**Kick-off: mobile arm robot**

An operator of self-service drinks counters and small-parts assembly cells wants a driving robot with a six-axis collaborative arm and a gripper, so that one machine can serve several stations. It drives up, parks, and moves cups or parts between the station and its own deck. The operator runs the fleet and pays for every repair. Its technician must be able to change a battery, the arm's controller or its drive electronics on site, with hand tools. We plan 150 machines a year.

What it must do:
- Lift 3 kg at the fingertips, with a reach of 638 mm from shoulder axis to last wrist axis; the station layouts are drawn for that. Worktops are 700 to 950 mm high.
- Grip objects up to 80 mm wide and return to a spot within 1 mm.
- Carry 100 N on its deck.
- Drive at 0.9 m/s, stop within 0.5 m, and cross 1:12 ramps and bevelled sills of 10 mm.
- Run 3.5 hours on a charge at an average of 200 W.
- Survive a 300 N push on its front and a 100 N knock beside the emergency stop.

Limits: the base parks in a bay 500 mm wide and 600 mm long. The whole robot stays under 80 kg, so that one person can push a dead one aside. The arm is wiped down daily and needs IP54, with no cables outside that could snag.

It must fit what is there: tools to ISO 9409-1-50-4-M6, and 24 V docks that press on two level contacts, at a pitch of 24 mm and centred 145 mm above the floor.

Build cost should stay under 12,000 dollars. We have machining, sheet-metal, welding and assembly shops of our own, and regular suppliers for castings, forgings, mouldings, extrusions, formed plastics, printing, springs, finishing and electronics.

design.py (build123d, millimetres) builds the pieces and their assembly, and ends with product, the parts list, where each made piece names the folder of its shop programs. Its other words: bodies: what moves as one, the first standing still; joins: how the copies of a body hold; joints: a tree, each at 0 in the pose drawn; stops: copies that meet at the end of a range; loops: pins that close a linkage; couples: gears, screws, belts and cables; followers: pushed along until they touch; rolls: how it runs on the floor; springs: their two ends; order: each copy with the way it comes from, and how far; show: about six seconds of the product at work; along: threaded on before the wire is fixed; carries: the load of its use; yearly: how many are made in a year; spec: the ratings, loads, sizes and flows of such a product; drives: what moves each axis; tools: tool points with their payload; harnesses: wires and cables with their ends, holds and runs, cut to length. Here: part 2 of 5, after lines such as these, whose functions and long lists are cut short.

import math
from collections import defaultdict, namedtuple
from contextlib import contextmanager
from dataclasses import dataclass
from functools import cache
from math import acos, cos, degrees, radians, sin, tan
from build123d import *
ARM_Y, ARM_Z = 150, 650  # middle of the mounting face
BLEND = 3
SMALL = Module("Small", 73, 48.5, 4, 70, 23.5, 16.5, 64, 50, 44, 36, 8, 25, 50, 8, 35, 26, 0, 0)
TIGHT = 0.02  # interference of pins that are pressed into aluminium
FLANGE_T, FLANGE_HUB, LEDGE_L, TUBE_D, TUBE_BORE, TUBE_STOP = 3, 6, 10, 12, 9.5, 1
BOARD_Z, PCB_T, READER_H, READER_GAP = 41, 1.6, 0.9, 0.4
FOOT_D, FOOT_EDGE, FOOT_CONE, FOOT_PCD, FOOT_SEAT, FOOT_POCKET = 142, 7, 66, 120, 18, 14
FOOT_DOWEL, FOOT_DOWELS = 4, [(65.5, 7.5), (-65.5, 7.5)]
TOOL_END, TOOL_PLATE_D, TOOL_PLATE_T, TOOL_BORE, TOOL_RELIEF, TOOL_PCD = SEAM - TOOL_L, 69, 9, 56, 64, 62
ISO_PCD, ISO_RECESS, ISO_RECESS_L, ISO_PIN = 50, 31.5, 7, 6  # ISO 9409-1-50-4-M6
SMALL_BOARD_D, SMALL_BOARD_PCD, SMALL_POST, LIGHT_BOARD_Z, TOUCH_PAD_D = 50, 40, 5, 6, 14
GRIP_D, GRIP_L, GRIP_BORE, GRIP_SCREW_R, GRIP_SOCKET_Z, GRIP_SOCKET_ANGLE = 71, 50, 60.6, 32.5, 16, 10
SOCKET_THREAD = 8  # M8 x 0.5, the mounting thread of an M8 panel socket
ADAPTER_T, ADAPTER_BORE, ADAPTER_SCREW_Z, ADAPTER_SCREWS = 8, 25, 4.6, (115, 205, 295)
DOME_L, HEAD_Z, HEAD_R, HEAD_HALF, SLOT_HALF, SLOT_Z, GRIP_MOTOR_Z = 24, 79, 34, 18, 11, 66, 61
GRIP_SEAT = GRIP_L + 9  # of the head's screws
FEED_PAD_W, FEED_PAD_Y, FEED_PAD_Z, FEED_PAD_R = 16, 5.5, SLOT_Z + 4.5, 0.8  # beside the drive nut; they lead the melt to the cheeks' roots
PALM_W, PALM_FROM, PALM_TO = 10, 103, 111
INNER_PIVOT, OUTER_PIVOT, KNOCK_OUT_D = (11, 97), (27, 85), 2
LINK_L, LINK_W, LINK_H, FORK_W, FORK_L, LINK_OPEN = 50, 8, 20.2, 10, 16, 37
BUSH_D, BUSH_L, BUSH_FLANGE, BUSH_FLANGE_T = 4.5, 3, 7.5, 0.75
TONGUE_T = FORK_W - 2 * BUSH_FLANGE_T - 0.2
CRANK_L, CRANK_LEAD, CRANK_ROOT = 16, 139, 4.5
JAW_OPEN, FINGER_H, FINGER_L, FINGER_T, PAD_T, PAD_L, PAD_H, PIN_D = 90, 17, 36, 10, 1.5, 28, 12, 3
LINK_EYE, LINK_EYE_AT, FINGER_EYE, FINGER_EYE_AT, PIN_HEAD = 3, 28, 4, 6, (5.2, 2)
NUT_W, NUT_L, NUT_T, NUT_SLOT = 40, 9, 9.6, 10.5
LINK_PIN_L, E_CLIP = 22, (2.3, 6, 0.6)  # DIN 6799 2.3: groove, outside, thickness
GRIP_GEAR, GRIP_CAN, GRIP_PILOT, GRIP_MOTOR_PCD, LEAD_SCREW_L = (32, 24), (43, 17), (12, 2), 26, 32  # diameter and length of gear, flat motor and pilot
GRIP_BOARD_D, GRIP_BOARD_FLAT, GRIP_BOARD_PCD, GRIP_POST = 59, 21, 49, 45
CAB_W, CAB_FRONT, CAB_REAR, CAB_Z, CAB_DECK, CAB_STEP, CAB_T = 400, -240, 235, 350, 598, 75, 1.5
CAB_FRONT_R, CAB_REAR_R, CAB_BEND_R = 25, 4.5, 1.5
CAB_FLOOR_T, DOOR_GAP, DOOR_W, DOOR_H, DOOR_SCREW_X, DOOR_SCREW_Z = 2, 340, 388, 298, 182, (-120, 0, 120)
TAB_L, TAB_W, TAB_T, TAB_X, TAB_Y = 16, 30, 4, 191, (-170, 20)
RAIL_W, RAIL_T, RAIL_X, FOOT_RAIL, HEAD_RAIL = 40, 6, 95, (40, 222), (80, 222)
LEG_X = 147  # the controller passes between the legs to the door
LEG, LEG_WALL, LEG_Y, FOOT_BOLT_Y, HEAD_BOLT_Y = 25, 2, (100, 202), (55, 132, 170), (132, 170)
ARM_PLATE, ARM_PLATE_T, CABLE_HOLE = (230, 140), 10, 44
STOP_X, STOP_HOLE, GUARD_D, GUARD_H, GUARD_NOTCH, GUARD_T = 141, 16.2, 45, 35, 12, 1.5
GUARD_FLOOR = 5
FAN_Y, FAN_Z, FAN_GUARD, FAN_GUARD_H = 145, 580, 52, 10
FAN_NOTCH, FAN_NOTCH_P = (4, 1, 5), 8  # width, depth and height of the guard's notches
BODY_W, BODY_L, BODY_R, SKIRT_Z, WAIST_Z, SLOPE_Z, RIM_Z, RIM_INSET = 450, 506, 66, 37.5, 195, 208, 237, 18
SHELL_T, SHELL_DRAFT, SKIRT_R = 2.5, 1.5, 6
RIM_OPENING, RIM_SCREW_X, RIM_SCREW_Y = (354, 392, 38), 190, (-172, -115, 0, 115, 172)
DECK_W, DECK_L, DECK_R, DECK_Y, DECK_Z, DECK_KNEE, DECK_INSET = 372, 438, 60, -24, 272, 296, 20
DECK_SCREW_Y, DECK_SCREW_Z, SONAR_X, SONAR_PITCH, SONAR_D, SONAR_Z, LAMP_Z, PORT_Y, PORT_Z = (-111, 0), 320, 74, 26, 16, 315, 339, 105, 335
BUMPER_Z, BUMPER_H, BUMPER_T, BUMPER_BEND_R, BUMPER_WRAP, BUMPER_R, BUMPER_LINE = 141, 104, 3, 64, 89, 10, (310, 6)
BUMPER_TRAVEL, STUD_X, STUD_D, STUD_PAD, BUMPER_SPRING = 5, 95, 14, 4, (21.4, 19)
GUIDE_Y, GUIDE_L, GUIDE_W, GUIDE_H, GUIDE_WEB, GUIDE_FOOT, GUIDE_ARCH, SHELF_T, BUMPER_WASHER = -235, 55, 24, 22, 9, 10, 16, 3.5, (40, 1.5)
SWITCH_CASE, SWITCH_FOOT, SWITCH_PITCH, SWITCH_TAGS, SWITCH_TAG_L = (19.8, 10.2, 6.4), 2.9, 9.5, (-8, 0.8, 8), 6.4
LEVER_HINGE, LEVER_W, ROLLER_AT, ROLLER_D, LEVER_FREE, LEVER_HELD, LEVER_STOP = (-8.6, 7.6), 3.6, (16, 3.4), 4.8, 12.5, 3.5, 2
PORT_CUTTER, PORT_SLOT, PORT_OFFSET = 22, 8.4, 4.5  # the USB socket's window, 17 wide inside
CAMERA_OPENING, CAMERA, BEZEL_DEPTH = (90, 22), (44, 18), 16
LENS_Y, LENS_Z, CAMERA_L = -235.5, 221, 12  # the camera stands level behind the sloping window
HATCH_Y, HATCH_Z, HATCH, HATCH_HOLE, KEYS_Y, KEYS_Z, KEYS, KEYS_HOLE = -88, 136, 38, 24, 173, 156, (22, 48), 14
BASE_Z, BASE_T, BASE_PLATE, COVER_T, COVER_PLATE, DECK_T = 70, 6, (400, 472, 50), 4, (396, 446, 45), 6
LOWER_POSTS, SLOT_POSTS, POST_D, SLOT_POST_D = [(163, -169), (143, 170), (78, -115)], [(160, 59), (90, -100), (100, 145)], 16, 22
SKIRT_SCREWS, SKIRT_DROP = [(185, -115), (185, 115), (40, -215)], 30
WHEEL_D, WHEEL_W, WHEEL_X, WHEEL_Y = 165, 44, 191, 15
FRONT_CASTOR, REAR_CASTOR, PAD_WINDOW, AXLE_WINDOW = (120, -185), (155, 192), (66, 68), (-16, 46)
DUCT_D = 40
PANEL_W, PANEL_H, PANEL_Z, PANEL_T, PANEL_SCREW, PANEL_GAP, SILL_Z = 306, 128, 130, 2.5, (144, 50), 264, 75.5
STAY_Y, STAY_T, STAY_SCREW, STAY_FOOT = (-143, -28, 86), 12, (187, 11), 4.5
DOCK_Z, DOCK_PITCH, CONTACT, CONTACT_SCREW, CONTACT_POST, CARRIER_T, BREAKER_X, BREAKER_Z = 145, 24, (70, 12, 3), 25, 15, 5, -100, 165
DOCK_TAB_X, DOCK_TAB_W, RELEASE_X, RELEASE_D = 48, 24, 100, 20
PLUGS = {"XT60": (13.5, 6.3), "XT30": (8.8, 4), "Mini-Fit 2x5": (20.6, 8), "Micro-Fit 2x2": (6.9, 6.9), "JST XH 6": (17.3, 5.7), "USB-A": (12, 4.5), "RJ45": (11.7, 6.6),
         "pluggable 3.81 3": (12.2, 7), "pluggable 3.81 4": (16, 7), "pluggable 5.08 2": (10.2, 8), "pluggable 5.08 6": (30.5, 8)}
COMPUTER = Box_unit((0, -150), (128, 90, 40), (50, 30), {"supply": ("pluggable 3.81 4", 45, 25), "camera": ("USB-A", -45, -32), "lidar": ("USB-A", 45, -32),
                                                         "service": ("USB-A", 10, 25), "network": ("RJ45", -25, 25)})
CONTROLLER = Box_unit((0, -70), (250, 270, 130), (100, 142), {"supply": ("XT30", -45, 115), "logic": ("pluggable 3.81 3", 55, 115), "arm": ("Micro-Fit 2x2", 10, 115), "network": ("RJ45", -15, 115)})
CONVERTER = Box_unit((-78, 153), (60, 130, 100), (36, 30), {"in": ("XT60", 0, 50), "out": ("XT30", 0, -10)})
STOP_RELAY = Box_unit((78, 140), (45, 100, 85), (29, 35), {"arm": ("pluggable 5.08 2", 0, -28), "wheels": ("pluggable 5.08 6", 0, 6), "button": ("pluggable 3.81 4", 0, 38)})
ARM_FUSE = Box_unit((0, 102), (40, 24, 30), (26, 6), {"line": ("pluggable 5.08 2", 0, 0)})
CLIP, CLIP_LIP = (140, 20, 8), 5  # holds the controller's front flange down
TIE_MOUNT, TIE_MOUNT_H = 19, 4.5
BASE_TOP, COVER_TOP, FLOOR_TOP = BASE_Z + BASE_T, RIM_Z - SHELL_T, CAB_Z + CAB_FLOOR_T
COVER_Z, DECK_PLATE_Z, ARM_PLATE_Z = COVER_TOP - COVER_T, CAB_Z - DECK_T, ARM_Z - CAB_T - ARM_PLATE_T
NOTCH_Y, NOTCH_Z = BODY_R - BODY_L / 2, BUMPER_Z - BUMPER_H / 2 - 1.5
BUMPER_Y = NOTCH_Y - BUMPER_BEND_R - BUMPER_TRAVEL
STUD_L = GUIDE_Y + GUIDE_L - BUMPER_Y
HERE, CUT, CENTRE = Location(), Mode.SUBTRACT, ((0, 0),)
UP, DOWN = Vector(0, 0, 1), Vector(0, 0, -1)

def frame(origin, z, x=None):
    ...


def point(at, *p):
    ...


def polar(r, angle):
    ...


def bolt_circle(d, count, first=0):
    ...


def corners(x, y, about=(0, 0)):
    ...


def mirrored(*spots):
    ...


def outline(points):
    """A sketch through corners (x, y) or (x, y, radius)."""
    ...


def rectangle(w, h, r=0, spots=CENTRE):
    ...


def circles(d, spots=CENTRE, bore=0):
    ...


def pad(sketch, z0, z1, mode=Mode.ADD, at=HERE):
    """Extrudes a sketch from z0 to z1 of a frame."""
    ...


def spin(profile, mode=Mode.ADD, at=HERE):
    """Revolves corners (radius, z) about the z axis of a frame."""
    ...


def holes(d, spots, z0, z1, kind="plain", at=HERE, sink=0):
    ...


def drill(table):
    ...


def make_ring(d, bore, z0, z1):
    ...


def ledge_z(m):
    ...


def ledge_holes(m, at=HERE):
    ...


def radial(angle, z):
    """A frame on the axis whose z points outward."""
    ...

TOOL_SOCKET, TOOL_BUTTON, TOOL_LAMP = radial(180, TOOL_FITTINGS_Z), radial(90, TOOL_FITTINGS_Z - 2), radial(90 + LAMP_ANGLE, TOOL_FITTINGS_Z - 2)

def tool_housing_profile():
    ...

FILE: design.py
def tool_relief():
    return TOOL_END + TOOL_PLATE_T + 8, ledge_z(SMALL) - LEDGE_L - 1


def tool_housing_holes():
    r, inside, seat = SMALL.barrel / 2, TOOL_RELIEF / 2 - 1, TOOL_END + TOOL_PLATE_T
    return (ledge_holes(SMALL) + holes(2.5, bolt_circle(TOOL_PCD, 6), seat, seat + 5.5, "blind tap") + holes(12, CENTRE, r, inside, at=TOOL_SOCKET)
            + holes(7, CENTRE, r, inside, at=TOOL_BUTTON) + holes(3, CENTRE, r, inside, at=TOOL_LAMP))


def make_tool_housing():
    with BuildPart() as housing:
        spin(tool_housing_profile())
        pad(circles(TOOL_RELIEF), *tool_relief(), CUT)
        drill(tool_housing_holes())
    return housing.part


def tool_flange_profile():
    r, recess = TOOL_PLATE_D / 2 - 0.02, ISO_RECESS / 2
    return [(recess + 0.4, 0), (r - 0.3, 0), (r, 0.3), (r, TOOL_PLATE_T - 0.5), (r - 0.5, TOOL_PLATE_T), (8, TOOL_PLATE_T), (8, ISO_RECESS_L), (recess, ISO_RECESS_L), (recess, 0.4)]


def tool_flange_holes():
    return (holes(6, bolt_circle(ISO_PCD, 4, 45), 0, TOOL_PLATE_T, "tap") + holes(ISO_PIN + 0.01, [(0, -ISO_PCD / 2)], 0, TOOL_PLATE_T, "ream")
            + holes(2.7, bolt_circle(TOOL_PCD, 6), 0, TOOL_PLATE_T) + holes(2.5, bolt_circle(SMALL_BOARD_PCD, 3, 90), 0, TOOL_PLATE_T, "tap"))


def make_tool_flange():
    with BuildPart() as flange:
        spin(tool_flange_profile())
        drill(tool_flange_holes())
        pad(circles(5, bolt_circle(TOOL_PCD, 6)), 0, 3.5, CUT)
    return flange.part


def make_fitting(d, length, recess=0, collar=0, proud=0):
    """A round socket, button or lamp whose seat ends at z = 0."""
    with BuildPart() as fitting:
        pad(circles(d), -length, proud)
        if collar:
            with BuildSketch():
                RegularPolygon(collar / 2, 6, major_radius=False)
            extrude(amount=2.5)
        if recess:
            pad(circles(recess), proud - 4, proud, CUT)
    return fitting.part


# ================================================================ Gripper
GRIP_SOCKET = radial(GRIP_SOCKET_ANGLE, GRIP_SOCKET_Z)
LINKAGE = Plane.XZ.location  # the links' plane: x across, y forward
HEEL = (OUTER_PIVOT[0] - INNER_PIVOT[0], OUTER_PIVOT[1] - INNER_PIVOT[1])  # a finger's outer pin, from its inner one
FINGER_FACE = JAW_OPEN / 2 + PAD_T - INNER_PIVOT[0] - polar(LINK_L, LINK_OPEN)[0]
FINGER_BACK = Vector(HEEL[0] + 8.5, HEEL[1] + 3), Vector(FINGER_FACE + FINGER_T + 1, 12)  # the slanted outer face
PALM_SCREWS = [(0, -6.5), (0, 6.5)]
GRIP_MOTOR_SCREWS, GRIP_POSTS = bolt_circle(GRIP_MOTOR_PCD, 2), bolt_circle(GRIP_BOARD_PCD, 4, 45)  # a straight key reaches the screws past the palm


def gripper_adapter_profile():
    r, pilot, bore = GRIP_BORE / 2 - 0.02, ISO_RECESS / 2 - 0.02, ADAPTER_BORE / 2
    return [(bore, -3), (pilot - 0.5, -3), (pilot, -2.5), (pilot, 0), (r, 0), (r, ADAPTER_T - 0.5), (r - 0.5, ADAPTER_T), (bore + 1, ADAPTER_T), (bore, ADAPTER_T - 1)]


def gripper_adapter_holes():
    rim = [h for angle in ADAPTER_SCREWS for h in holes(3, CENTRE, GRIP_BORE / 2, GRIP_BORE / 2 - 6, "blind tap", radial(angle, ADAPTER_SCREW_Z))]
    return holes(6.6, bolt_circle(ISO_PCD, 4, 45), 0, ADAPTER_T) + holes(ISO_PIN - TIGHT, [(0, -ISO_PCD / 2)], 0, ADAPTER_T, "ream") + rim


def make_gripper_adapter():
    """Stays on the tool flange; the closed gripper slides over it and is held by three screws from outside"""
    with BuildPart() as adapter:
        spin(gripper_adapter_profile())
        drill(gripper_adapter_holes())
    return adapter.part


def gripper_body_profile():
    r, bore = GRIP_D / 2, GRIP_BORE / 2
    return [(bore + 0.4, 0), (r - 0.5, 0), (r, 0.5), (r, GRIP_L - 0.4), (r - 0.4, GRIP_L), (bore, GRIP_L), (bore, 0.4)]


def gripper_body_holes():
    r, inside = GRIP_D / 2, GRIP_BORE / 2 - 0.5
    rim = [h for angle in ADAPTER_SCREWS for h in holes(3.4, CENTRE, r, inside, at=radial(angle, ADAPTER_SCREW_Z), sink=6.72)]
    return rim + holes(2.5, bolt_circle(2 * GRIP_SCREW_R, 2), GRIP_L, GRIP_L - 8, "blind tap") + holes(SOCKET_THREAD, CENTRE, r, inside, "tap", GRIP_SOCKET)


def make_gripper_body():
    with BuildPart() as body:
        spin(gripper_body_profile())
        drill(gripper_body_holes())
    return body.part


def make_gripper_board():
    with BuildPart() as board:
        pad(circles(GRIP_BOARD_D), 0, PCB_T)
        pad(rectangle(GRIP_D, GRIP_D, spots=[(GRIP_BOARD_FLAT + GRIP_D / 2, 0)]), 0, PCB_T, CUT)  # for the socket's leads
        pad(circles(2.7, GRIP_POSTS), 0, PCB_T, CUT)
    return board.part


def feed_pad_section():
    """A step in the corner between the slot's floor and a cheek."""
    y, z, r = FEED_PAD_Y, FEED_PAD_Z, FEED_PAD_R
    return outline([(SLOT_HALF + 1, SLOT_Z - 1), (SLOT_HALF, z + 1), (SLOT_HALF, z, r), (y, z, r), (y, SLOT_Z, r), (y - 1, SLOT_Z)])


def gripper_head_casting(stock=0):
    r, spigot = GRIP_D / 2, GRIP_BORE / 2 - 0.03 + stock
    with BuildPart() as head:
        spin([(0, -HEAD_HALF - 1), (HEAD_R, -HEAD_HALF + 0.5, 4), (HEAD_R, HEAD_HALF - 0.5, 4), (0, HEAD_HALF + 1)], at=frame((0, 0, HEAD_Z), (0, 1, 0), DOWN))
        pad(circles(GRIP_D), 0, GRIP_L + 1, CUT)
        spin([(0, GRIP_L - 3), (spigot, GRIP_L - 3), (spigot, GRIP_L - stock), (r, GRIP_L - stock), (r, GRIP_L + DOME_L, 20), (0, GRIP_L + DOME_L)])
        fillet(head.edges(Select.NEW), BLEND)
        spin([(0, GRIP_L - 3), (r - 8, GRIP_L - 3), (r - 8, GRIP_MOTOR_Z, 5), (0, GRIP_MOTOR_Z)], CUT)
        pad(rectangle(GRIP_D + 2, 2 * SLOT_HALF), SLOT_Z, HEAD_Z + HEAD_R + 1, CUT)
        pad(rectangle(PALM_W, 2 * SLOT_HALF), PALM_FROM, PALM_TO)
        for turn in (0, 180):
            pad(feed_pad_section(), -FEED_PAD_W / 2, FEED_PAD_W / 2, at=Rot(0, 0, turn) * Plane.YZ.location)
    return head.part


def gripper_head_holes():
    return (holes(PIN_D - TIGHT, mirrored(INNER_PIVOT, OUTER_PIVOT), HEAD_HALF, -SLOT_HALF - 4, "blind ream", LINKAGE) + holes(GRIP_PILOT[0], CENTRE, GRIP_MOTOR_Z, FEED_PAD_Z, "ream")
            + holes(3.4, GRIP_MOTOR_SCREWS, SLOT_Z, GRIP_MOTOR_Z, sink=6.72) + holes(2.7, bolt_circle(2 * GRIP_SCREW_R, 2), GRIP_L, GRIP_SEAT)
            + holes(2, PALM_SCREWS, PALM_TO, PALM_TO - 4.5, "blind tap") + holes(2.5, GRIP_POSTS, GRIP_MOTOR_Z, GRIP_MOTOR_Z + 5, "blind tap")
            + holes(KNOCK_OUT_D, mirrored(INNER_PIVOT), -HEAD_HALF - 0.5, -SLOT_HALF - 3, at=LINKAGE))


def make_gripper_head():
    with BuildPart() as head:
        add(gripper_head_casting())
        pad(circles(6, bolt_circle(2 * GRIP_SCREW_R, 2)), GRIP_SEAT, SLOT_Z + 1, CUT)
        pad(circles(5.5, GRIP_POSTS), GRIP_L, GRIP_MOTOR_Z, CUT)
        drill(gripper_head_holes())
    return head.part


def make_palm_plate():
    with BuildPart() as plate:
        pad(rectangle(PALM_W - 1, 2 * SLOT_HALF - 1, 1), 0, 1.5)
        pad(circles(2.2, PALM_SCREWS), 0, 1.5, CUT)
    return plate.part


def link_outline(crank):
    with BuildSketch() as link:
        SlotCenterPoint((LINK_L / 2, 0), (LINK_L, 0), LINK_W)
        if crank:
            SlotCenterPoint(polar(CRANK_L / 2, CRANK_LEAD), polar(CRANK_L, CRANK_LEAD), LINK_W)
            fillet(link.vertices().sort_by_distance((*polar(LINK_W / 2, CRANK_LEAD / 2), 0))[0], 6)
    return link.sketch


def link_holes(crank):
    """It swings in two bushes on its pin in the head; the finger's pin slides into its fork, and the crank pin is pressed in."""
    pins = holes(PIN_D, [(LINK_L, 0)], LINK_H / 2, -LINK_H / 2, "ream") + holes(PIN_D - TIGHT, [polar(CRANK_L, CRANK_LEAD)] * crank, LINK_H / 2, -LINK_H / 2, "ream")
    eye = [] if crank else holes(LINK_EYE, [(LINK_EYE_AT, 0)], LINK_W / 2, -LINK_W / 2, at=Plane.XZ.location)
    return holes(BUSH_D, CENTRE, LINK_H / 2, -LINK_H / 2, "ream") + pins + eye


def make_link_pin():
    """A plain ground journal. Its head stands on z = 0."""
    r, (groove, _, t) = PIN_D / 2 - 0.003, E_CLIP
    with BuildPart() as pin:
        spin([(0, -LINK_PIN_L), (r, -LINK_PIN_L, 0.4), (r, 0), (PIN_HEAD[0] / 2, 0), (PIN_HEAD[0] / 2, PIN_HEAD[1], 1.8), (0, PIN_HEAD[1])])
        pad(circles(PIN_D, bore=groove), -LINK_H - t - 0.15, -LINK_H - 0.1, CUT)
    return pin.part


def make_e_clip():
    """Open toward +x."""
    groove, d, t = E_CLIP
    with BuildPart() as clip:
        pad(circles(d, bore=groove), 0, t)
        pad(outline([(0, -0.97), (1, -0.97), (d / 2, -1.7), (d / 2, 1.7), (1, 0.97), (0, 0.97)]), 0, t, CUT)
        pad(circles(1.4, [polar(1.3, angle) for angle in (-115, 115)]), 0, t, CUT)
    return clip.part


def make_link(crank):
    with BuildPart() as link:
        pad(link_outline(crank), -LINK_H / 2, LINK_H / 2)
        pad(rectangle(2 * FORK_L, 2 * LINK_W, spots=[(LINK_L, 0)]), -FORK_W / 2, FORK_W / 2, CUT)
        if crank:
            pad(rectangle(2 * CRANK_L, 2 * LINK_W, spots=[(CRANK_ROOT + CRANK_L, 0)]), -FORK_W / 2, FORK_W / 2, CUT, Rot(0, 0, CRANK_LEAD))
        drill(link_holes(crank))
    return link.part


def make_flanged_bush(pin, d, length, flange, flange_t):
    """The flange stands on z = 0."""
    r, bore = d / 2 + 0.02, pin / 2 + (0.02 if pin < 6 else 0.04)
    with BuildPart() as bush:
        spin([(bore, flange_t - length), (r, flange_t - length), (r, 0), (flange / 2, 0), (flange / 2, flange_t), (bore, flange_t)])
    return bush.part


def finger_outline():
    x, (hx, hy), (heel, knuckle) = FINGER_FACE, HEEL, FINGER_BACK
    return outline([(x, FINGER_L, 1), (x, -1.5, 4), (hx + 1, hy - 6, 4), (heel.X, heel.Y, 3), (knuckle.X, knuckle.Y, 12), (x + FINGER_T, FINGER_L, 4)])


def finger_tongue():
    """Where the finger is thinned to go into the links' forks."""
    hx, hy = HEEL
    return outline([(-14, 5, 4), (1.7, 5, 4), (hx + 6, hy + 1.8, 4), (hx + 8, hy - 14, 4), (-14, hy - 14, 4)])


def finger_holes():
    along = (FINGER_BACK[1] - FINGER_BACK[0]).normalized()
    back = frame(FINGER_BACK[0] + along * FINGER_EYE_AT, along.cross(UP))
    return holes(BUSH_D, [(0, 0), HEEL], FINGER_H / 2, -FINGER_H / 2, "ream") + holes(FINGER_EYE, CENTRE, 0, -FINGER_EYE, "blind", back)


def make_finger():
    with BuildPart() as finger:
        pad(finger_outline(), -FINGER_H / 2, FINGER_H / 2)
        for side in (-1, 1):
            pad(finger_tongue(), side * TONGUE_T / 2, side * FINGER_H / 2, CUT)
        drill(finger_holes())
    return finger.part


def make_finger_pad():
    with BuildPart() as rubber:
        pad(rectangle(PAD_L, PAD_H, 1.5), 0, PAD_T)
    return rubber.part


def drive_nut_outline():
    with BuildSketch() as nut:
        RectangleRounded(NUT_W, NUT_L, 1)
        for side in (-1, 1):
            SlotCenterPoint((side * NUT_W / 2, 0), (side * NUT_SLOT, 0), PIN_D + 0.1, mode=CUT)
    return nut.sketch


def drive_nut_holes():
    return holes(6, CENTRE, NUT_L / 2, -NUT_L / 2, "tap", LINKAGE)


def make_drive_nut():
    with BuildPart() as nut:
        pad(drive_nut_outline(), -NUT_T / 2, NUT_T / 2)
        drill(drive_nut_holes())
    return nut.part


def make_gripper_motor():
    with BuildPart() as motor:
        pad(circles(GRIP_CAN[0]), -GRIP_GEAR[1] - GRIP_CAN[1], -GRIP_GEAR[1])
        pad(circles(GRIP_GEAR[0]), -GRIP_GEAR[1], 0)
        pad(circles(GRIP_PILOT[0] - 0.02), 0, GRIP_PILOT[1])
        pad(circles(6.1), -8, GRIP_PILOT[1], CUT)
        pad(circles(3, GRIP_MOTOR_SCREWS), -6, 0, CUT)
    return motor.part


# ================================================================ Catalogue units: castor, stop button, fan
CASTOR_D = 50  # wheel diameter
CASTOR_W = 20  # tread width
CASTOR_H = 70  # total height, floor to plate top
CASTOR_PL = 60  # plate length
CASTOR_PW = 60  # plate width
CASTOR_PT = 2  # plate thickness
CASTOR_HX = 48  # bolt holes apart, along the plate's length
CASTOR_HY = 48  # bolt holes apart, along its width
CASTOR_HOLE = 6.2  # bolt hole
CASTOR_OFF = 23  # axle behind the swivel axis
CASTOR_HUB = 25  # hub length, between the fork's legs
CASTOR_AXLE = 6  # axle bolt
CASTOR_T = 2  # fork sheet thickness
CASTOR_RACE = 40  # diameter of the swivel bearing
CASTOR_RH = 8  # height of the swivel bearing


def make_castor_plate():
    with BuildPart() as plate:
        with Locations((0, 0, -CASTOR_PT / 2)):
            Box(CASTOR_PL, CASTOR_PW, CASTOR_PT)
        fillet(plate.edges().filter_by(Axis.Z), 2.5 * CASTOR_PT)
        with GridLocations(CASTOR_HX, CASTOR_HY, 2, 2):
            Hole(CASTOR_HOLE / 2)
        with Locations((0, 0, -CASTOR_PT)):  # upper ball race
            Cone(0.36 * CASTOR_RACE, 0.46 * CASTOR_RACE, 0.45 * CASTOR_RH, rotation=(180, 0, 0), align=(Align.CENTER, Align.CENTER, Align.MIN))
        floor = CASTOR_PT + CASTOR_RH + CASTOR_T
        with Locations((0, 0, -floor / 2 - 0.2)):  # king pin, riveted under the fork
            Cylinder(CASTOR_AXLE / 2 + 1, floor + 0.4 - CASTOR_PT)
        with Locations((0, 0, -floor - 0.2)):
            Cone(0.8 * CASTOR_AXLE + 1, 0.6 * CASTOR_AXLE, 0.3 * CASTOR_AXLE, rotation=(180, 0, 0), align=(Align.CENTER, Align.CENTER, Align.MIN))
        Cylinder(0.8 * CASTOR_AXLE, CASTOR_PT, mode=Mode.SUBTRACT)  # the pin's head lies sunk in the plate
    return plate.part


def make_castor_fork():
    top, axle = -CASTOR_PT - CASTOR_RH, CASTOR_D / 2 - CASTOR_H
    with BuildPart() as fork:
        with BuildSketch(Plane.YZ):  # bent sheet: a crown and two legs
            with Locations((0, top - CASTOR_H)):
                RectangleRounded(CASTOR_HUB + 2 * CASTOR_T, 2 * CASTOR_H, 2.5 * CASTOR_T)
                RectangleRounded(CASTOR_HUB, 2 * CASTOR_H - 2 * CASTOR_T, 1.5 * CASTOR_T, mode=Mode.SUBTRACT)
        extrude(amount=2 * CASTOR_D, both=True)
        with BuildSketch(Plane.XZ):  # outline from the side
            with Locations((-CASTOR_OFF, axle)):
                Circle(1.3 * CASTOR_AXLE)
            with Locations((0, top - CASTOR_RH / 2)):
                Rectangle(CASTOR_RACE, CASTOR_RH)
            make_hull()
        extrude(amount=CASTOR_D, both=True, mode=Mode.INTERSECT)
        with Locations((0, 0, top)):  # lower ball race
            Cone(CASTOR_RACE / 2, 0.46 * CASTOR_RACE, 0.5 * CASTOR_RH, align=(Align.CENTER, Align.CENTER, Align.MIN))
        with Locations((0, 0, top)):
            Cylinder(CASTOR_AXLE / 2 + 1.1, 3 * CASTOR_RH, mode=Mode.SUBTRACT)
        with Locations(Location((-CASTOR_OFF, 0, axle), (90, 0, 0))):
            Cylinder(CASTOR_AXLE / 2, CASTOR_HUB + 2 * CASTOR_T + 1.6 * CASTOR_AXLE)
        for side in (-1, 1):  # bolt head and nut
            with BuildSketch(Plane((-CASTOR_OFF, side * (CASTOR_HUB / 2 + CASTOR_T), axle), (1, 0, 0), (0, side, 0))):
                RegularPolygon(0.8 * CASTOR_AXLE, 6, major_radius=False)
            extrude(amount=0.65 * CASTOR_AXLE)
    return fork.part


def make_castor_wheel():
    with BuildPart() as wheel:
        with Locations(Location((-CASTOR_OFF, 0, CASTOR_D / 2 - CASTOR_H), (90, 0, 0))):
            Cylinder(CASTOR_D / 2, CASTOR_W)
        fillet(wheel.edges().filter_by(GeomType.CIRCLE), 0.16 * CASTOR_W)
        for side in (-1, 1):
            with Locations(Location((-CASTOR_OFF, side * CASTOR_W / 2, CASTOR_D / 2 - CASTOR_H), (90, 0, 0))):
                Cylinder(0.38 * CASTOR_D, 0.06 * CASTOR_W, mode=Mode.SUBTRACT)  # the rim lies in from the tread
                Cylinder(0.33 * CASTOR_D, 0.6 * CASTOR_W, mode=Mode.SUBTRACT)
        with Locations(Location((-CASTOR_OFF, 0, CASTOR_D / 2 - CASTOR_H), (90, 0, 0))):
            Cylinder(0.9 * CASTOR_AXLE + 2, CASTOR_HUB - 0.4)
            Cylinder(CASTOR_AXLE / 2 + 0.1, 2 * CASTOR_HUB, mode=Mode.SUBTRACT)
    return wheel.part


ESTOP_D = 16  # threaded body in the hole
ESTOP_COLLAR = 20  # collar diameter
ESTOP_COLLAR_H = 5  # collar height
ESTOP_HEAD = 30  # mushroom head diameter
ESTOP_HEAD_H = 14  # head height
ESTOP_RISE = 27  # head's top above the panel, without a key
ESTOP_TRAVEL = 4  # travel to the latch
ESTOP_KEY_D = 0  # lock barrel in the head, 0 for twist release
ESTOP_PANEL = 2  # panel thickness that it is drawn for
ESTOP_MAX_PANEL = 3.5  # thickest panel
ESTOP_NUT = 20  # fixing ring diameter
ESTOP_NUT_H = 4  # fixing ring height
ESTOP_DEEP = 28  # depth behind the panel's front, without solder tabs
ESTOP_BLOCK_W = 8.8  # width of one contact block
ESTOP_BLOCK_L = 17.8  # length of the contact blocks
ESTOP_BLOCKS = 2  # contact blocks side by side
ESTOP_SCREW = 0  # head of a terminal screw, turned from behind (0: solder tabs)
ESTOP_TERM_W = 2.8  # solder tab's width (0: screw terminals)
ESTOP_TERM_T = 0.5  # solder tab's thickness
ESTOP_TERM_L = 6  # solder tab's length


def make_estop_body():
    with BuildPart() as body:
        Cylinder(ESTOP_COLLAR / 2, ESTOP_COLLAR_H, align=(Align.CENTER, Align.CENTER, Align.MIN))
        fillet(body.edges().group_by(Axis.Z)[-1], 1.2)
        Cylinder(ESTOP_D / 2, ESTOP_MAX_PANEL + ESTOP_NUT_H + 2, rotation=(180, 0, 0), align=(Align.CENTER, Align.CENTER, Align.MIN))
        with Locations((0, 0, ESTOP_COLLAR_H)):
            Cylinder(0.41 * ESTOP_D + 0.15, 2 * ESTOP_TRAVEL + 2, mode=Mode.SUBTRACT)  # the head's stem slides here
    return body.part


def make_estop_head():
    with BuildPart() as head:
        with Locations((0, 0, ESTOP_RISE - ESTOP_HEAD_H / 2)):
            Cylinder(ESTOP_HEAD / 2, ESTOP_HEAD_H)
        fillet(head.edges().group_by(Axis.Z)[-1], 0.5 * ESTOP_HEAD_H)
        fillet(head.edges().group_by(Axis.Z)[0], 1.5)
        with Locations((0, 0, ESTOP_COLLAR_H - 0.8)):
            Cylinder(0.41 * ESTOP_D, ESTOP_RISE - ESTOP_COLLAR_H - 2, align=(Align.CENTER, Align.CENTER, Align.MIN))
        if ESTOP_KEY_D:
            with Locations((0, 0, ESTOP_RISE - 1)):
                Cylinder(ESTOP_KEY_D / 2, 5, align=(Align.CENTER, Align.CENTER, Align.MIN))
            with Locations((0, 0, ESTOP_RISE + 4)):
                Box(2, 0.55 * ESTOP_KEY_D, 6, mode=Mode.SUBTRACT)  # keyway
        else:
            with BuildSketch(Plane.XY.offset(ESTOP_RISE)):  # arrows that show the way to turn
                for a in (0, 120, 240):
                    SlotArc(CenterArc((0, 0), 0.19 * ESTOP_HEAD, a, 60), 0.035 * ESTOP_HEAD)
                    with Locations(Location((0.19 * ESTOP_HEAD * math.cos(math.radians(a)), 0.19 * ESTOP_HEAD * math.sin(math.radians(a)), 0), (0, 0, a + 30))):
                        RegularPolygon(0.07 * ESTOP_HEAD, 3)
            extrude(amount=-0.7, mode=Mode.SUBTRACT)
    return head.part


def make_estop_nut():
    with BuildPart() as nut:
        with Locations((0, 0, -ESTOP_PANEL - ESTOP_NUT_H / 2)):
            Cylinder(ESTOP_NUT / 2, ESTOP_NUT_H)
            with PolarLocations(ESTOP_NUT / 2, 12):
                Cylinder(0.05 * ESTOP_NUT, ESTOP_NUT_H, mode=Mode.SUBTRACT)
            Cylinder(ESTOP_D / 2, ESTOP_NUT_H, mode=Mode.SUBTRACT)
    return nut.part

def make_estop_contacts():
    top = -ESTOP_MAX_PANEL - ESTOP_NUT_H - 2
    with BuildPart() as contacts:
        with Locations((0, 0, top - 3)):
            Box(ESTOP_COLLAR, ESTOP_COLLAR, 6)  # coupling on the body's end
        fillet(contacts.edges().filter_by(Axis.Z), 2)
        with Locations((0, 0, (top - 6 - ESTOP_DEEP) / 2)):
            with GridLocations(ESTOP_BLOCK_W, 0, ESTOP_BLOCKS, 1):
                Box(ESTOP_BLOCK_W - 0.3, ESTOP_BLOCK_L, ESTOP_DEEP + top - 6)
        if ESTOP_SCREW:
            with GridLocations(ESTOP_BLOCK_W, ESTOP_BLOCK_L, ESTOP_BLOCKS, 2):
                with Locations((0, 0, 8 - ESTOP_DEEP)):
                    Box(4.5, 12, 4.5, mode=Mode.SUBTRACT)  # the wire goes in at the block's end
            with GridLocations(ESTOP_BLOCK_W, ESTOP_BLOCK_L - 10, ESTOP_BLOCKS, 2):
                with Locations((0, 0, -ESTOP_DEEP)):
                    Cylinder(ESTOP_SCREW / 2 + 0.5, 6, mode=Mode.SUBTRACT)
                with Locations((0, 0, 2.2 - ESTOP_DEEP)):
                    Cylinder(ESTOP_SCREW / 2, 2.4)  # terminal screw, sunk
                with Locations((0, 0, 1 - ESTOP_DEEP)):
                    Box(ESTOP_SCREW, 1, 1.6, mode=Mode.SUBTRACT)
        else:
            with Locations((0, 0, -ESTOP_DEEP - ESTOP_TERM_L / 2)):
                with GridLocations(ESTOP_BLOCK_W, ESTOP_BLOCK_L - 1.6 * ESTOP_TERM_W, ESTOP_BLOCKS, 2):
                    Box(ESTOP_TERM_W, ESTOP_TERM_T, ESTOP_TERM_L)
    return contacts.part


FAN_S = 50  # side of the square frame
FAN_T = 10  # depth of the frame
FAN_P = 40  # pitch of the four screw holes
FAN_HOLE = 4.3  # screw hole
FAN_FL = 5  # thickness of each of the two flanges
FAN_BORE = 47.2  # air duct's inner diameter
FAN_HUB = 25  # rotor hub's diameter
FAN_BLADES = 7  # blades
FAN_ARMS = 3  # struts that hold the motor
FAN_ARM = 2  # depth of the struts
FAN_WIRE = 1.2  # lead's outer diameter


def make_fan_frame():
    with BuildPart() as frame:
        with BuildSketch(Plane.XY, Plane.XY.offset(FAN_T - FAN_FL)):
            RectangleRounded(FAN_S, FAN_S, (FAN_S - FAN_P) * 0.42)
        extrude(amount=FAN_FL)
        with Locations((0, 0, FAN_T / 2)):
            Cylinder(FAN_S / 2 - 0.2, FAN_T)
            Cylinder(FAN_BORE / 2, FAN_T, mode=Mode.SUBTRACT)
        with Locations((0, 0, FAN_ARM / 2)):
            Cylinder(FAN_HUB / 2, FAN_ARM)  # motor's base, with the circuit board inside
        reach = (FAN_BORE + 1 - FAN_HUB) / 2 + 1
        for k in range(FAN_ARMS):
            with Locations(Location((0, 0, 0), (0, 0, 360 / FAN_ARMS * k - 90)) * Location((FAN_HUB / 2 - 1 + reach / 2, 0, FAN_ARM / 2))):
                Box(reach, 2 * FAN_WIRE + 1.4, FAN_ARM)
        with Locations(*[(x, y, FAN_T / 2) for x in (-FAN_P / 2, FAN_P / 2) for y in (-FAN_P / 2, FAN_P / 2)]):
            Cylinder(FAN_HOLE / 2, FAN_T, mode=Mode.SUBTRACT)
        with Locations((0, -FAN_HUB / 2 + 1 - FAN_S / 2, FAN_WIRE / 2)):
            Box(2 * FAN_WIRE + 0.1, FAN_S, FAN_WIRE + 0.1, mode=Mode.SUBTRACT)  # the leads' channel, out through the flange
    return frame.part


def make_fan_rotor():
    low, high = FAN_ARM + 0.4, FAN_T - 0.5
    tall, tip = high - low - 0.8, FAN_BORE / 2 - 0.012 * FAN_S - 0.1
    with BuildPart() as blade:
        for r, lean in ((FAN_HUB / 2 - 0.6, 48), (tip + 2, 28)):
            c, s = math.cos(math.radians(lean)), math.sin(math.radians(lean))
            half = tall / s / 2 * 0.94
            with BuildSketch(Plane((r, 0, (low + high) / 2), (0, c, s), (1, 0, 0))):
                with BuildLine():
                    ThreePointArc((-half, 0), (0, half * 0.14 + 0.5 + FAN_S / 150), (half, 0))
                    ThreePointArc((half, 0), (0, half * 0.14), (-half, 0))
                make_face()
        loft()
        with Locations((0, 0, (low + high) / 2)):
            Cylinder(tip, high - low, mode=Mode.INTERSECT)
    with BuildPart() as rotor:
        with Locations((0, 0, (low + high) / 2)):
            Cylinder(FAN_HUB / 2, high - low)
        fillet(rotor.edges().group_by(Axis.Z)[-1], FAN_HUB * 0.04)
        for k in range(FAN_BLADES):
            add(blade.part.rotate(Axis.Z, 360 / FAN_BLADES * k))
    return rotor.part


# ================================================================ Cabinet
SIDE = Plane.YZ.location  # a sketch seen from the right: x is the product's y, y its z
FAN_SEAT = frame((CAB_W / 2, FAN_Y, FAN_Z), (1, 0, 0), (0, 1, 0))
DOOR_SEAT = frame((0, CAB_REAR, (CAB_Z + ARM_Z) / 2), (0, 1, 0), (-1, 0, 0))
DOOR_SCREWS = mirrored(*[(DOOR_SCREW_X, z) for z in DOOR_SCREW_Z])
TAB_SCREWS, FRAME_BOLTS = mirrored(*[(TAB_X, y) for y in TAB_Y]), mirrored(*[(LEG_X, y) for y in FOOT_BOLT_Y])
HEAD_BOLTS = mirrored(*[(RAIL_X, y) for y in HEAD_BOLT_Y])
ARM_BOLTS, ARM_DOWELS = ([(x, ARM_Y + y) for x, y in spots] for spots in (bolt_circle(FOOT_PCD, 4), FOOT_DOWELS))
CLINCH_HOLE = 5.4


def unit_screws(*units):
    return [spot for unit in units for spot in corners(*unit.screw, unit.at)]


CONTROLLER_SCREWS, CONTROLLER_FRONT = unit_screws(CONTROLLER)[2:], CONTROLLER.at[1] - CONTROLLER.screw[1] - 6
CLIP_SCREWS = mirrored((CLIP[0] / 2 - 20, CONTROLLER_FRONT - (CLIP[1] - CLIP_LIP) / 2))
FLOOR_SCREWS = unit_screws(CONVERTER, STOP_RELAY, ARM_FUSE) + CONTROLLER_SCREWS + CLIP_SCREWS


def cabinet_plan(inset=0):
    x, front, rear = CAB_W / 2 - inset, CAB_FRONT + inset, CAB_REAR - inset
    return outline([(-x, front, CAB_FRONT_R - inset), (x, front, CAB_FRONT_R - inset), (x, rear, CAB_REAR_R - inset), (-x, rear, CAB_REAR_R - inset)])


def make_cabinet_wall():
    with BuildPart() as wall:
        pad(cabinet_plan(), CAB_Z, ARM_Z)
        pad(cabinet_plan(CAB_T), CAB_Z, ARM_Z, CUT)
        pad(rectangle(CAB_W, 2 * (CAB_STEP - CAB_FRONT), spots=[(0, CAB_FRONT)]), CAB_DECK, ARM_Z, CUT)
        pad(rectangle(DOOR_GAP, 10, spots=[(0, CAB_REAR)]), CAB_Z, ARM_Z, CUT)
        pad(circles(CLINCH_HOLE, DOOR_SCREWS), -CAB_T, 0, CUT, DOOR_SEAT)
        pad(circles(FAN_BORE), -CAB_T, 0, CUT, FAN_SEAT)
        pad(circles(3.4, corners(FAN_P / 2, FAN_P / 2)), -CAB_T, 0, CUT, FAN_SEAT)
    return wall.part


def make_cabinet_top():
    t, r = CAB_T, CAB_BEND_R
    with BuildPart() as top:
        pad(outline([(CAB_FRONT, CAB_DECK), (CAB_STEP, CAB_DECK, r), (CAB_STEP, ARM_Z, r + t), (CAB_REAR, ARM_Z), (CAB_REAR, ARM_Z - t),
                     (CAB_STEP + t, ARM_Z - t, r), (CAB_STEP + t, CAB_DECK - t, r + t), (CAB_FRONT, CAB_DECK - t)]), -CAB_W / 2, CAB_W / 2, at=SIDE)
        pad(cabinet_plan(t + 0.05), CAB_Z, ARM_Z + 1, Mode.INTERSECT)
        for d, spots in cabinet_top_holes():
            pad(circles(d, spots), ARM_Z - t, ARM_Z, CUT)
    return top.part


def cabinet_top_holes():
    return [(7, ARM_BOLTS), (FOOT_DOWEL + 1, ARM_DOWELS), (CABLE_HOLE + 16, [(0, ARM_Y)]), (STOP_HOLE, [(STOP_X, ARM_Y)])]


def make_cabinet_tab():
    with BuildPart() as tab:
        pad(rectangle(TAB_L, TAB_W, spots=[(CAB_W / 2 - CAB_T - TAB_L / 2 - TAB_X, 0)]), 0, TAB_T)
        drill(cabinet_tab_holes())
    return tab.part


def cabinet_tab_holes():
    return holes(4, CENTRE, TAB_T, 0, "tap")


def make_cabinet_door():
    with BuildPart() as door:
        pad(rectangle(DOOR_W, DOOR_H, 4), 0, CAB_T)
        pad(circles(4.5, DOOR_SCREWS), 0, CAB_T, CUT)
        with BuildSketch():
            with Locations((70, -90)):
                with GridLocations(50, 10, 3, 6):
                    SlotOverall(42, 4)  # air inlet
        extrude(amount=CAB_T, mode=CUT)
    return door.part


def make_cabinet_floor():
    with BuildPart() as floor:
        pad(cabinet_plan(CAB_T + 0.5), 0, CAB_FLOOR_T)
        for d, spots in ((4.5, TAB_SCREWS), (6.6, FRAME_BOLTS), (CABLE_HOLE, [(0, ARM_Y)]), (4.5, FLOOR_SCREWS)):
            pad(circles(d, spots), 0, CAB_FLOOR_T, CUT)
    return floor.part


def foot_rail_holes():
    return holes(6.6, [(0, y) for y in FOOT_BOLT_Y], RAIL_T, 0)


def head_rail_holes():
    return holes(6, [(0, y) for y in HEAD_BOLT_Y], RAIL_T, 0, "tap")


def make_rail(span, table):
    with BuildPart() as rail:
        pad(rectangle(RAIL_W, span[1] - span[0], spots=[(0, sum(span) / 2)]), 0, RAIL_T)
        drill(table)
    return rail.part


def frame_tube_holes(length):
    """A vent for welding."""
    return holes(4, [(0, length / 2)], LEG / 2, LEG / 2 - LEG_WALL, at=SIDE)


def make_frame_tube(length):
    with BuildPart() as tube:
        pad(rectangle(LEG, LEG, 2 * LEG_WALL), 0, length)
        pad(rectangle(LEG - 2 * LEG_WALL, LEG - 2 * LEG_WALL, LEG_WALL), 0, length, CUT)
        drill(frame_tube_holes(length))
    return tube.part


def arm_plate_holes():
    return holes(6, ARM_BOLTS, ARM_PLATE_T, 0, "tap") + holes(6.6, HEAD_BOLTS, ARM_PLATE_T, 0, sink=13.44) + holes(FOOT_DOWEL - TIGHT, ARM_DOWELS, ARM_PLATE_T, 0, "ream")


def make_arm_plate():
    with BuildPart() as plate:
        pad(rectangle(*ARM_PLATE, 6, [(0, ARM_Y)]), 0, ARM_PLATE_T)
        pad(circles(CABLE_HOLE, [(0, ARM_Y)]), 0, ARM_PLATE_T, CUT)
        drill(arm_plate_holes())
    return plate.part


def make_stop_guard():
    r, z = GUARD_D / 2, GUARD_H - GUARD_NOTCH
    with BuildPart() as guard:
        spin([(STOP_HOLE / 2 + 0.1, 0), (r, 0), (r, GUARD_H), (r - GUARD_T, GUARD_H), (r - GUARD_T, GUARD_FLOOR),
              (ESTOP_COLLAR / 2 + 0.5, GUARD_FLOOR), (ESTOP_COLLAR / 2 + 0.5, GUARD_T), (STOP_HOLE / 2 + 0.1, GUARD_T)])
        pad(outline([(-15, GUARD_H + 1), (-7, z, 4), (7, z, 4), (15, GUARD_H + 1)]), -r, r, CUT, Plane.XZ.location)
    return guard.part


def make_fan_guard():
    spots = corners(FAN_P / 2, FAN_P / 2)
    with BuildPart() as guard:
        pad(rectangle(FAN_GUARD, FAN_GUARD, 2), 0, FAN_GUARD_H)
        pad(circles(FAN_BORE), 0, FAN_GUARD_H - 2, CUT)
        with BuildSketch():
            for r in (23, 18, 13):
                Circle(r)
                Circle(r - 3.2, mode=CUT)
            for angle in (0, 60, 120):
                Rectangle(FAN_GUARD, 2, rotation=angle, mode=CUT)
        extrude(amount=FAN_GUARD_H, mode=CUT)
        pad(circles(2.3, spots), 0, FAN_GUARD_H - 1.5, CUT)
        with BuildSketch(Plane.XY.offset((FAN_GUARD_H - FAN_NOTCH[2]) / 2)):
            with GridLocations(FAN_NOTCH_P, FAN_GUARD, 4, 2):
                Rectangle(FAN_NOTCH[0], 2 * FAN_NOTCH[1])
        extrude(amount=FAN_NOTCH[2], mode=CUT)
    return guard.part


def make_box_unit(unit, flanged=True):
    (w, length, h), (x, y) = unit.size, unit.screw
    with BuildPart() as box:
        pad(rectangle(w, length, 3), 0, h)
        if flanged:
            pad(rectangle(2 * x + 12, 2 * y + 12, 2), 0, 2)
            pad(circles(4.5, corners(x, y)), 0, 2, CUT)
        else:
            pad(circles(4, corners(x, y)), 0, 8, CUT)
        for plug, *spot in unit.sockets.values():
            pad(rectangle(*(side + 0.4 for side in PLUGS[plug]), spots=[tuple(spot)]), h - 9, h, CUT)
    return box.part


def make_controller_clip():
    (w, length, h), y = CLIP, CONTROLLER_FRONT
    with BuildPart() as clip:
        pad(outline([(y + CLIP_LIP - length, 0), (y - 0.3, 0), (y - 0.3, 2.1), (y + CLIP_LIP - 1.5, 2.1), (y + CLIP_LIP, 3.5), (y + CLIP_LIP, h, 1), (y + CLIP_LIP - length, h, 1)]), -w / 2, w / 2, at=SIDE)
        pad(circles(4.8, CLIP_SCREWS), 0, h, CUT)
    return clip.part


def make_tie_mount():
    with BuildPart() as mount:
        pad(rectangle(TIE_MOUNT, TIE_MOUNT, 1.5), 0, 1.5)
        pad(rectangle(9, 5), 0, TIE_MOUNT_H)
        pad(rectangle(4, 5), 1.5, 3.2, CUT)
    return mount.part


def make_grommet():
    r, t = CABLE_HOLE / 2, DECK_T + CAB_FLOOR_T
    with BuildPart() as grommet:
        spin([(r - 3, -2, 1.5), (r + 2, -2), (r + 2, 0), (r, 0), (r, t), (r + 2, t), (r + 2, t + 2), (r - 3, t + 2, 1.5)])
    return grommet.part


# ================================================================ Chassis shells
def hull(w, length, r, profile, y=0):
    """A solid with a rounded rectangular plan; the profile's corners are (inset from the plan, z), from the bottom up."""
    a, b = w / 2 - r, length / 2 - r
    with BuildPart() as body:
        for half, span, at in ((w / 2, b, Plane.XZ.location), (length / 2, a, SIDE)):
            right = [(half - p[0], *p[1:]) for p in profile]
            pad(outline(right + [(-p[0], *p[1:]) for p in reversed(right)]), -span, span, at=Pos(0, y) * at)
        corner = outline([(0, profile[0][1])] + [(r - p[0], *p[1:]) for p in profile] + [(0, profile[-1][1])])
        for k, spot in enumerate(((a, y + b), (-a, y + b), (-a, y - b), (a, y - b))):
            revolve(Pos(*spot) * Rot(0, 0, 90 * k) * Plane.XZ.location * corner, Axis((*spot, 0), UP), 90)
    return body.part


def draft(drop):
    return drop * tan(radians(SHELL_DRAFT))


def on_wall(x, y, z, angle, top):
    """A frame on a shell's drafted wall, whose plan passes (x, y) at the height top; z points out, y up."""
    return Pos(x, y, z) * Rot(0, 0, angle) * Pos(-draft(top - z), 0, 0) * Rot(0, SHELL_DRAFT, 0) * SIDE


def on_side(side, y, z):
    return on_wall(side * BODY_W / 2, y, z, 90 - 90 * side, WAIST_Z)


DECK_TOP, DECK_FRONT = CAB_Z - 0.5, DECK_Y - DECK_L / 2
HATCH_SEATS, KEYS_SEAT = [on_side(side, HATCH_Y, HATCH_Z) for side in (-1, 1)], on_side(1, KEYS_Y, KEYS_Z)
PANEL_SEAT, PANEL_SCREWS, RIVET_NUT_D = on_wall(0, BODY_L / 2, PANEL_Z, 90, WAIST_Z), corners(*PANEL_SCREW), 6
DOCK_SPOT, BREAKER_SPOT = Pos(0, DOCK_Z - PANEL_Z, PANEL_T), Pos(-BREAKER_X, BREAKER_Z - PANEL_Z, PANEL_T)
DOCK_SEAT, BREAKER_SEAT = PANEL_SEAT * DOCK_SPOT, PANEL_SEAT * BREAKER_SPOT
RELEASE_SPOT, CARRIER_SCREWS = Pos(-RELEASE_X, BREAKER_Z - PANEL_Z, PANEL_T), mirrored((DOCK_TAB_X, 0))
DOCK_SCREWS, DOCK_POLES = corners(CONTACT_SCREW, DOCK_PITCH / 2), [(0, -DOCK_PITCH / 2), (0, DOCK_PITCH / 2)]
SONAR_SEATS = [on_wall(side * SONAR_X, DECK_FRONT, SONAR_Z, -90, DECK_TOP) for side in (-1, 1)]
LAMP_SEAT, PORT_SEAT = on_wall(0, DECK_FRONT, LAMP_Z, -90, DECK_TOP), on_wall(DECK_W / 2, PORT_Y, PORT_Z, 0, DECK_TOP)
DECK_SCREW_SEATS = [frame((side * (DECK_W / 2 - draft(DECK_TOP - DECK_SCREW_Z - 4)), y, DECK_SCREW_Z), (side, 0, 0)) for y in DECK_SCREW_Y for side in (-1, 1)]
SLOPE = degrees(math.atan2(RIM_INSET, RIM_Z - SLOPE_Z))
CAMERA_SEAT = Pos(0, (RIM_INSET - BODY_L) / 2, (SLOPE_Z + RIM_Z) / 2) * Rot(90 - SLOPE, 0, 0)
LENS_SEAT = frame((0, LENS_Y, LENS_Z), (0, -1, 0), (1, 0, 0))
RIM_SCREWS = mirrored(*[(RIM_SCREW_X, y) for y in RIM_SCREW_Y])
COVER_BLOCK, COVER_BLOCK_H = (20, 15), 30
COVER_BLOCK_X = DECK_W / 2 - SHELL_T - draft(DECK_TOP - DECK_PLATE_Z + COVER_BLOCK_H) - COVER_BLOCK[0] / 2
COVER_BLOCKS = mirrored(*[(COVER_BLOCK_X, y) for y in DECK_SCREW_Y])


def lower_shell_hull(wall=0, past=0):
    return hull(BODY_W, BODY_L, BODY_R, [(wall + draft(WAIST_Z - SKIRT_Z - wall), SKIRT_Z + wall, SKIRT_R - wall), (wall - draft(past), WAIST_Z + past)])


def lower_shell_openings():
    """For the wheels and the castors"""
    return [rectangle(WHEEL_W + 7, WHEEL_D - 2, 11, mirrored((WHEEL_X - 1, WHEEL_Y))), circles(114, mirrored(FRONT_CASTOR)) + circles(100, mirrored(REAR_CASTOR))]


def lower_shell_holes():
    seats = [(HATCH_HOLE, at) for at in HATCH_SEATS] + [(KEYS_HOLE, KEYS_SEAT)]
    return ([h for d, at in seats for h in holes(d, CENTRE, 0, -SHELL_T - 0.5, at=at)] + holes(RIVET_NUT_D, PANEL_SCREWS, 0, -SHELL_T - 0.5, at=PANEL_SEAT, sink=RIVET_NUT_D + 1.6)
            + holes(4.5, mirrored(*SKIRT_SCREWS), SKIRT_Z, SKIRT_Z + SHELL_T + 0.5) + holes(10, unit_screws(COMPUTER), SKIRT_Z, SKIRT_Z + SHELL_T + 0.5))


def make_lower_shell():
    with BuildPart() as shell:
        add(lower_shell_hull())
        add(lower_shell_hull(SHELL_T, 1), mode=CUT)
        for opening in lower_shell_openings():
            pad(opening, SKIRT_Z - 1, SKIRT_Z + SKIRT_R, CUT)
        pad(rectangle(BODY_W + 2, 2 * BODY_R, spots=[(0, NOTCH_Y - BODY_R)]), NOTCH_Z, WAIST_Z, CUT)  # for the bumper
        pad(rectangle(PANEL_GAP, 30, spots=[(0, BODY_L / 2)]), SILL_Z, WAIST_Z, CUT)  # for the tray and the battery
        drill(lower_shell_holes())
    return shell.part


def make_service_panel():
    with BuildPart() as panel:
        pad(rectangle(PANEL_W, PANEL_H, 6), 0, PANEL_T)
        pad(circles(4.8, PANEL_SCREWS), 0, PANEL_T, CUT)
        for d, spots, at in ((3.4, DOCK_SCREWS, DOCK_SPOT), (7.5, DOCK_POLES, DOCK_SPOT), (4.8, CARRIER_SCREWS, DOCK_SPOT), (22, CENTRE, BREAKER_SPOT), (RELEASE_D, CENTRE, RELEASE_SPOT)):
            pad(circles(d, spots), -PANEL_T, 0, CUT, at)
    return panel.part


def make_shell_stay():
    """Hangs under the cover plate and backs the lower shell's edge against a kick"""
    x, z = BODY_W / 2 - SHELL_T - 0.8 - STAY_SCREW[0], WAIST_Z - COVER_Z
    with BuildPart() as stay:
        pad(outline([(-35, 0), (-35, -STAY_FOOT), (x - 14, z - 17), (x - 3, z - 17), (x, z - 12), (x, z - 2), (x - 3, z + 8), (12, 0)]), -STAY_T / 2, STAY_T / 2, at=Plane.XZ.location)
        pad(rectangle(18, 2 * STAY_SCREW[1] + 12, 3), -STAY_FOOT, 0)
        pad(circles(3.6, bolt_circle(2 * STAY_SCREW[1], 2, 90)), -STAY_FOOT, 0, CUT)
    return stay.part


def top_rim_hull(wall=0, past=0):
    knee, crest = wall * tan(radians(SLOPE / 2)), wall * tan(radians(45 - SLOPE / 2))
    return hull(BODY_W, BODY_L, BODY_R, [(wall - draft(SLOPE_Z - WAIST_Z + past), WAIST_Z + 0.5 - past), (wall, SLOPE_Z - knee, 15 - wall), (RIM_INSET + crest, RIM_Z - wall, 7 - wall)])


def top_rim_holes():
    return holes(3.4, RIM_SCREWS, RIM_Z, COVER_TOP - 1.5)


def make_top_rim():
    with BuildPart() as rim:
        add(top_rim_hull())
        add(top_rim_hull(SHELL_T, 1), mode=CUT)
        pad(rectangle(*RIM_OPENING), COVER_TOP - 1, RIM_Z, CUT)
        pad(rectangle(*CAMERA_OPENING, 3), -6, 1, CUT, CAMERA_SEAT)
        drill(top_rim_holes())
    return rim.part


def deck_cover_hull(wall=0, past=0):
    lean = math.atan2(DECK_INSET, DECK_KNEE - DECK_Z)
    return hull(DECK_W, DECK_L, DECK_R, [(DECK_INSET + wall * tan(math.pi / 4 - lean / 2), DECK_Z + wall, 8 - wall),
                                         (wall + draft(DECK_TOP - DECK_KNEE), DECK_KNEE + wall * tan(lean / 2), 12 - wall), (wall - draft(past), DECK_TOP + past)], DECK_Y)


def deck_cover_openings():
    return [circles(POST_D + 1, mirrored(*SLOT_POSTS)), circles(DUCT_D + 0.6, [(0, ARM_Y)])]


def deck_cover_holes():
    seats = [(4.5, CENTRE, at) for at in DECK_SCREW_SEATS] + [(SONAR_D + 0.2, mirrored((SONAR_PITCH / 2, 0)), at) for at in SONAR_SEATS] + [(6.1, CENTRE, LAMP_SEAT)]
    return [h for d, spots, at in seats for h in holes(d, spots, 0, -SHELL_T - 0.5, at=at)]


def make_deck_cover():
    with BuildPart() as cover:
        add(deck_cover_hull())
        add(deck_cover_hull(SHELL_T, 1), mode=CUT)
        for opening in deck_cover_openings():
            pad(opening, DECK_Z, DECK_Z + 3 * SHELL_T, CUT)
        pad(circles(PORT_CUTTER, [(PORT_SEAT.position.X + PORT_OFFSET, PORT_Y)]), PORT_Z - PORT_SLOT / 2, PORT_Z + PORT_SLOT / 2, CUT)
        drill(deck_cover_holes())
    return cover.part


def make_bumper():
    """Its inner face lies on y = 0; the ends wrap round the chassis corners."""
    a, r = BODY_W / 2 - BODY_R, BUMPER_BEND_R
    with BuildPart() as bumper:
        pad(rectangle(a, BUMPER_T, spots=[(a / 2, -BUMPER_T / 2)]), -BUMPER_H / 2, BUMPER_H / 2)
        revolve(bumper.faces().sort_by(Axis.X)[-1], Axis((a, r, 0), UP), BUMPER_WRAP)
        fillet(bumper.faces().sort_by(Axis.Y)[-1].edges().sort_by(SortBy.LENGTH)[:2], BUMPER_R)
        mirror(about=Plane.YZ)
        pad(rectangle(*BUMPER_LINE), BUMPER_T - 0.3, BUMPER_T, CUT, Plane.XZ.location)
    return bumper.part


def make_bumper_stud():
    step = GUIDE_Y - BUMPER_Y - BUMPER_TRAVEL
    with BuildPart() as stud:
        spin([(0, 0), (20, 0), (20, STUD_PAD), (9, STUD_PAD), (9, step), (STUD_D / 2, step), (STUD_D / 2, STUD_L - 0.5), (STUD_D / 2 - 0.5, STUD_L), (1.15, STUD_L), (1.15, STUD_L - 11), (0, STUD_L - 11)])
    return stud.part


# At rest the stud's washer holds the switch's lever down. The bumper moves the washer away from it, so that no blow reaches the switch.
LEVER_SEAT = Pos(*LEVER_HINGE, SWITCH_CASE[2] / 2) * Rot(0, 0, LEVER_HELD)
SWITCH_SPOT = Pos(-(GUIDE_W + SWITCH_CASE[0]) / 2 - 0.6, GUIDE_L - ROLLER_D / 2 - point(LEVER_SEAT, *ROLLER_AT).Y, BUMPER_Z - BASE_TOP - SWITCH_CASE[2] / 2)
GUIDE_SPAN = [FRONT_CASTOR[1] + side * (PAD_WINDOW[1] / 2 + 1) - GUIDE_Y for side in (-1, 1)]
GUIDE_SCREWS, SWITCH_SCREWS = mirrored((19, GUIDE_SPAN[0] / 2)) + [(0, GUIDE_SPAN[1] + 15)], mirrored((SWITCH_PITCH / 2, 0))


def make_bumper_washer():
    return make_ring(BUMPER_WASHER[0], 3.2, 0, BUMPER_WASHER[1])


def make_bumper_guide():
    """Bridges the front castor. Behind its mouth the bore is a slot, so that either end of the bumper can go in alone"""
    z, (front, rear), bore = BUMPER_Z - BASE_TOP, GUIDE_SPAN, STUD_D + 0.5
    arch, saddle = GUIDE_ARCH + 8, z - BUMPER_WASHER[0] / 2 - 2
    with BuildPart() as guide:
        pad(rectangle(50, front, 2, [(0, front / 2)]), 0, GUIDE_FOOT)
        pad(outline([(0, 0), (front, 0), (front, GUIDE_ARCH), (front + 8, arch, 8), (rear - 8, arch, 8), (rear, GUIDE_ARCH), (rear, 0), (rear + 22, 0), (rear + 22, GUIDE_FOOT), (rear + 10, GUIDE_FOOT),
                     (rear + 10, saddle, 20), (GUIDE_L - 3, saddle, 3), (GUIDE_L - 3, z - GUIDE_H / 2), (0, z - GUIDE_H / 2)]), -GUIDE_WEB / 2, GUIDE_WEB / 2, at=SIDE)
        pad(rectangle(GUIDE_W, GUIDE_H, 2, [(0, z)]), -GUIDE_L, 0, at=Plane.XZ.location)
        pad(rectangle(GUIDE_W, 5, spots=[(0, 2.5)]), GUIDE_FOOT, z)
        pad(rectangle(SWITCH_CASE[0] + 4, 14, 1, [(0, 1)]), -SHELF_T, 0, at=SWITCH_SPOT)
        pad(circles(bore, [(0, z)]), -6, 0, CUT, Plane.XZ.location)
        with BuildSketch(Plane.XZ.offset(-6)):
            with Locations((0, z)):
                SlotOverall(bore + 3.5, bore)
        extrude(amount=6 - GUIDE_L, mode=CUT)
        pad(circles(4.8, GUIDE_SCREWS), 0, GUIDE_FOOT, CUT)
        pad(rectangle(2.4, 5, 1.1, SWITCH_SCREWS), -SHELF_T, 0, CUT, SWITCH_SPOT)  # the switch is set in these slots to open after 1 mm
    return guide.part


def make_microswitch():
    length, h, t = SWITCH_CASE
    with BuildPart() as case:
        pad(rectangle(length, h, 0.4, [(0, h / 2 - SWITCH_FOOT)]), 0, t)
        pad(rectangle(0.5, SWITCH_TAG_L, spots=[(x, -SWITCH_FOOT - SWITCH_TAG_L / 2) for x in SWITCH_TAGS]), t / 4, 3 * t / 4)
        pad(circles(2.35, SWITCH_SCREWS), 0, t, CUT)
        pad(circles(1.3), -LEVER_W / 2 - 0.1, LEVER_W / 2 + 0.1, CUT, LEVER_SEAT)
    return case.part


def make_switch_lever():
    """Its hinge is the z axis. The plunger under it is left off"""
    (reach, rise), half = ROLLER_AT, LEVER_W / 2
    with BuildPart() as lever:
        pad(circles(1.2) + rectangle(reach, 0.3, spots=[(reach / 2, 0)]), -half, half)
        for z in (-half, half - 0.3):
            pad(rectangle(2, rise + 0.9, spots=[(reach, rise / 2 + 0.3)]), z, z + 0.3)
        pad(circles(ROLLER_D, [ROLLER_AT]), 0.3 - half, half - 0.3)
    return lever.part


def make_camera_bezel():
    (w, h), (cw, ch), level = CAMERA_OPENING, CAMERA, CAMERA_SEAT.inverse() * LENS_SEAT
    with BuildPart() as bezel:
        pad(rectangle(w + 3, h + 3, 2), 0.2, 1.2)
        pad(rectangle(w - 0.4, h - 0.4, 3), -4, 0.2)
        pad(rectangle(cw + 4, h - 0.4, 1), -BEZEL_DEPTH, 0)
        pad(outline([(2 - w / 2, 1.2), (-cw / 2, -1.5), (cw / 2, -1.5), (w / 2 - 2, 1.2)]), -ch / 2, ch / 2, CUT, Plane.XZ.location)
        pad(outline([(-ch / 2, -3), (ch / 2, -3), (ch / 2, 1.2), (-ch / 2 - 1.2, 1.2), (-ch / 2, -1.5)]), -cw / 2, cw / 2, CUT, SIDE)  # the sill falls away, for a view 24 degrees down
        pad(rectangle(cw - 3, ch - 4), 0, 11, CUT, level)
        pad(rectangle(cw, ch), -BEZEL_DEPTH, 0, CUT, level)
    return bezel.part


def make_block(w, length, h, r=0):
    with BuildPart() as block:
        pad(rectangle(w, length, r), 0, h)
    return block.part
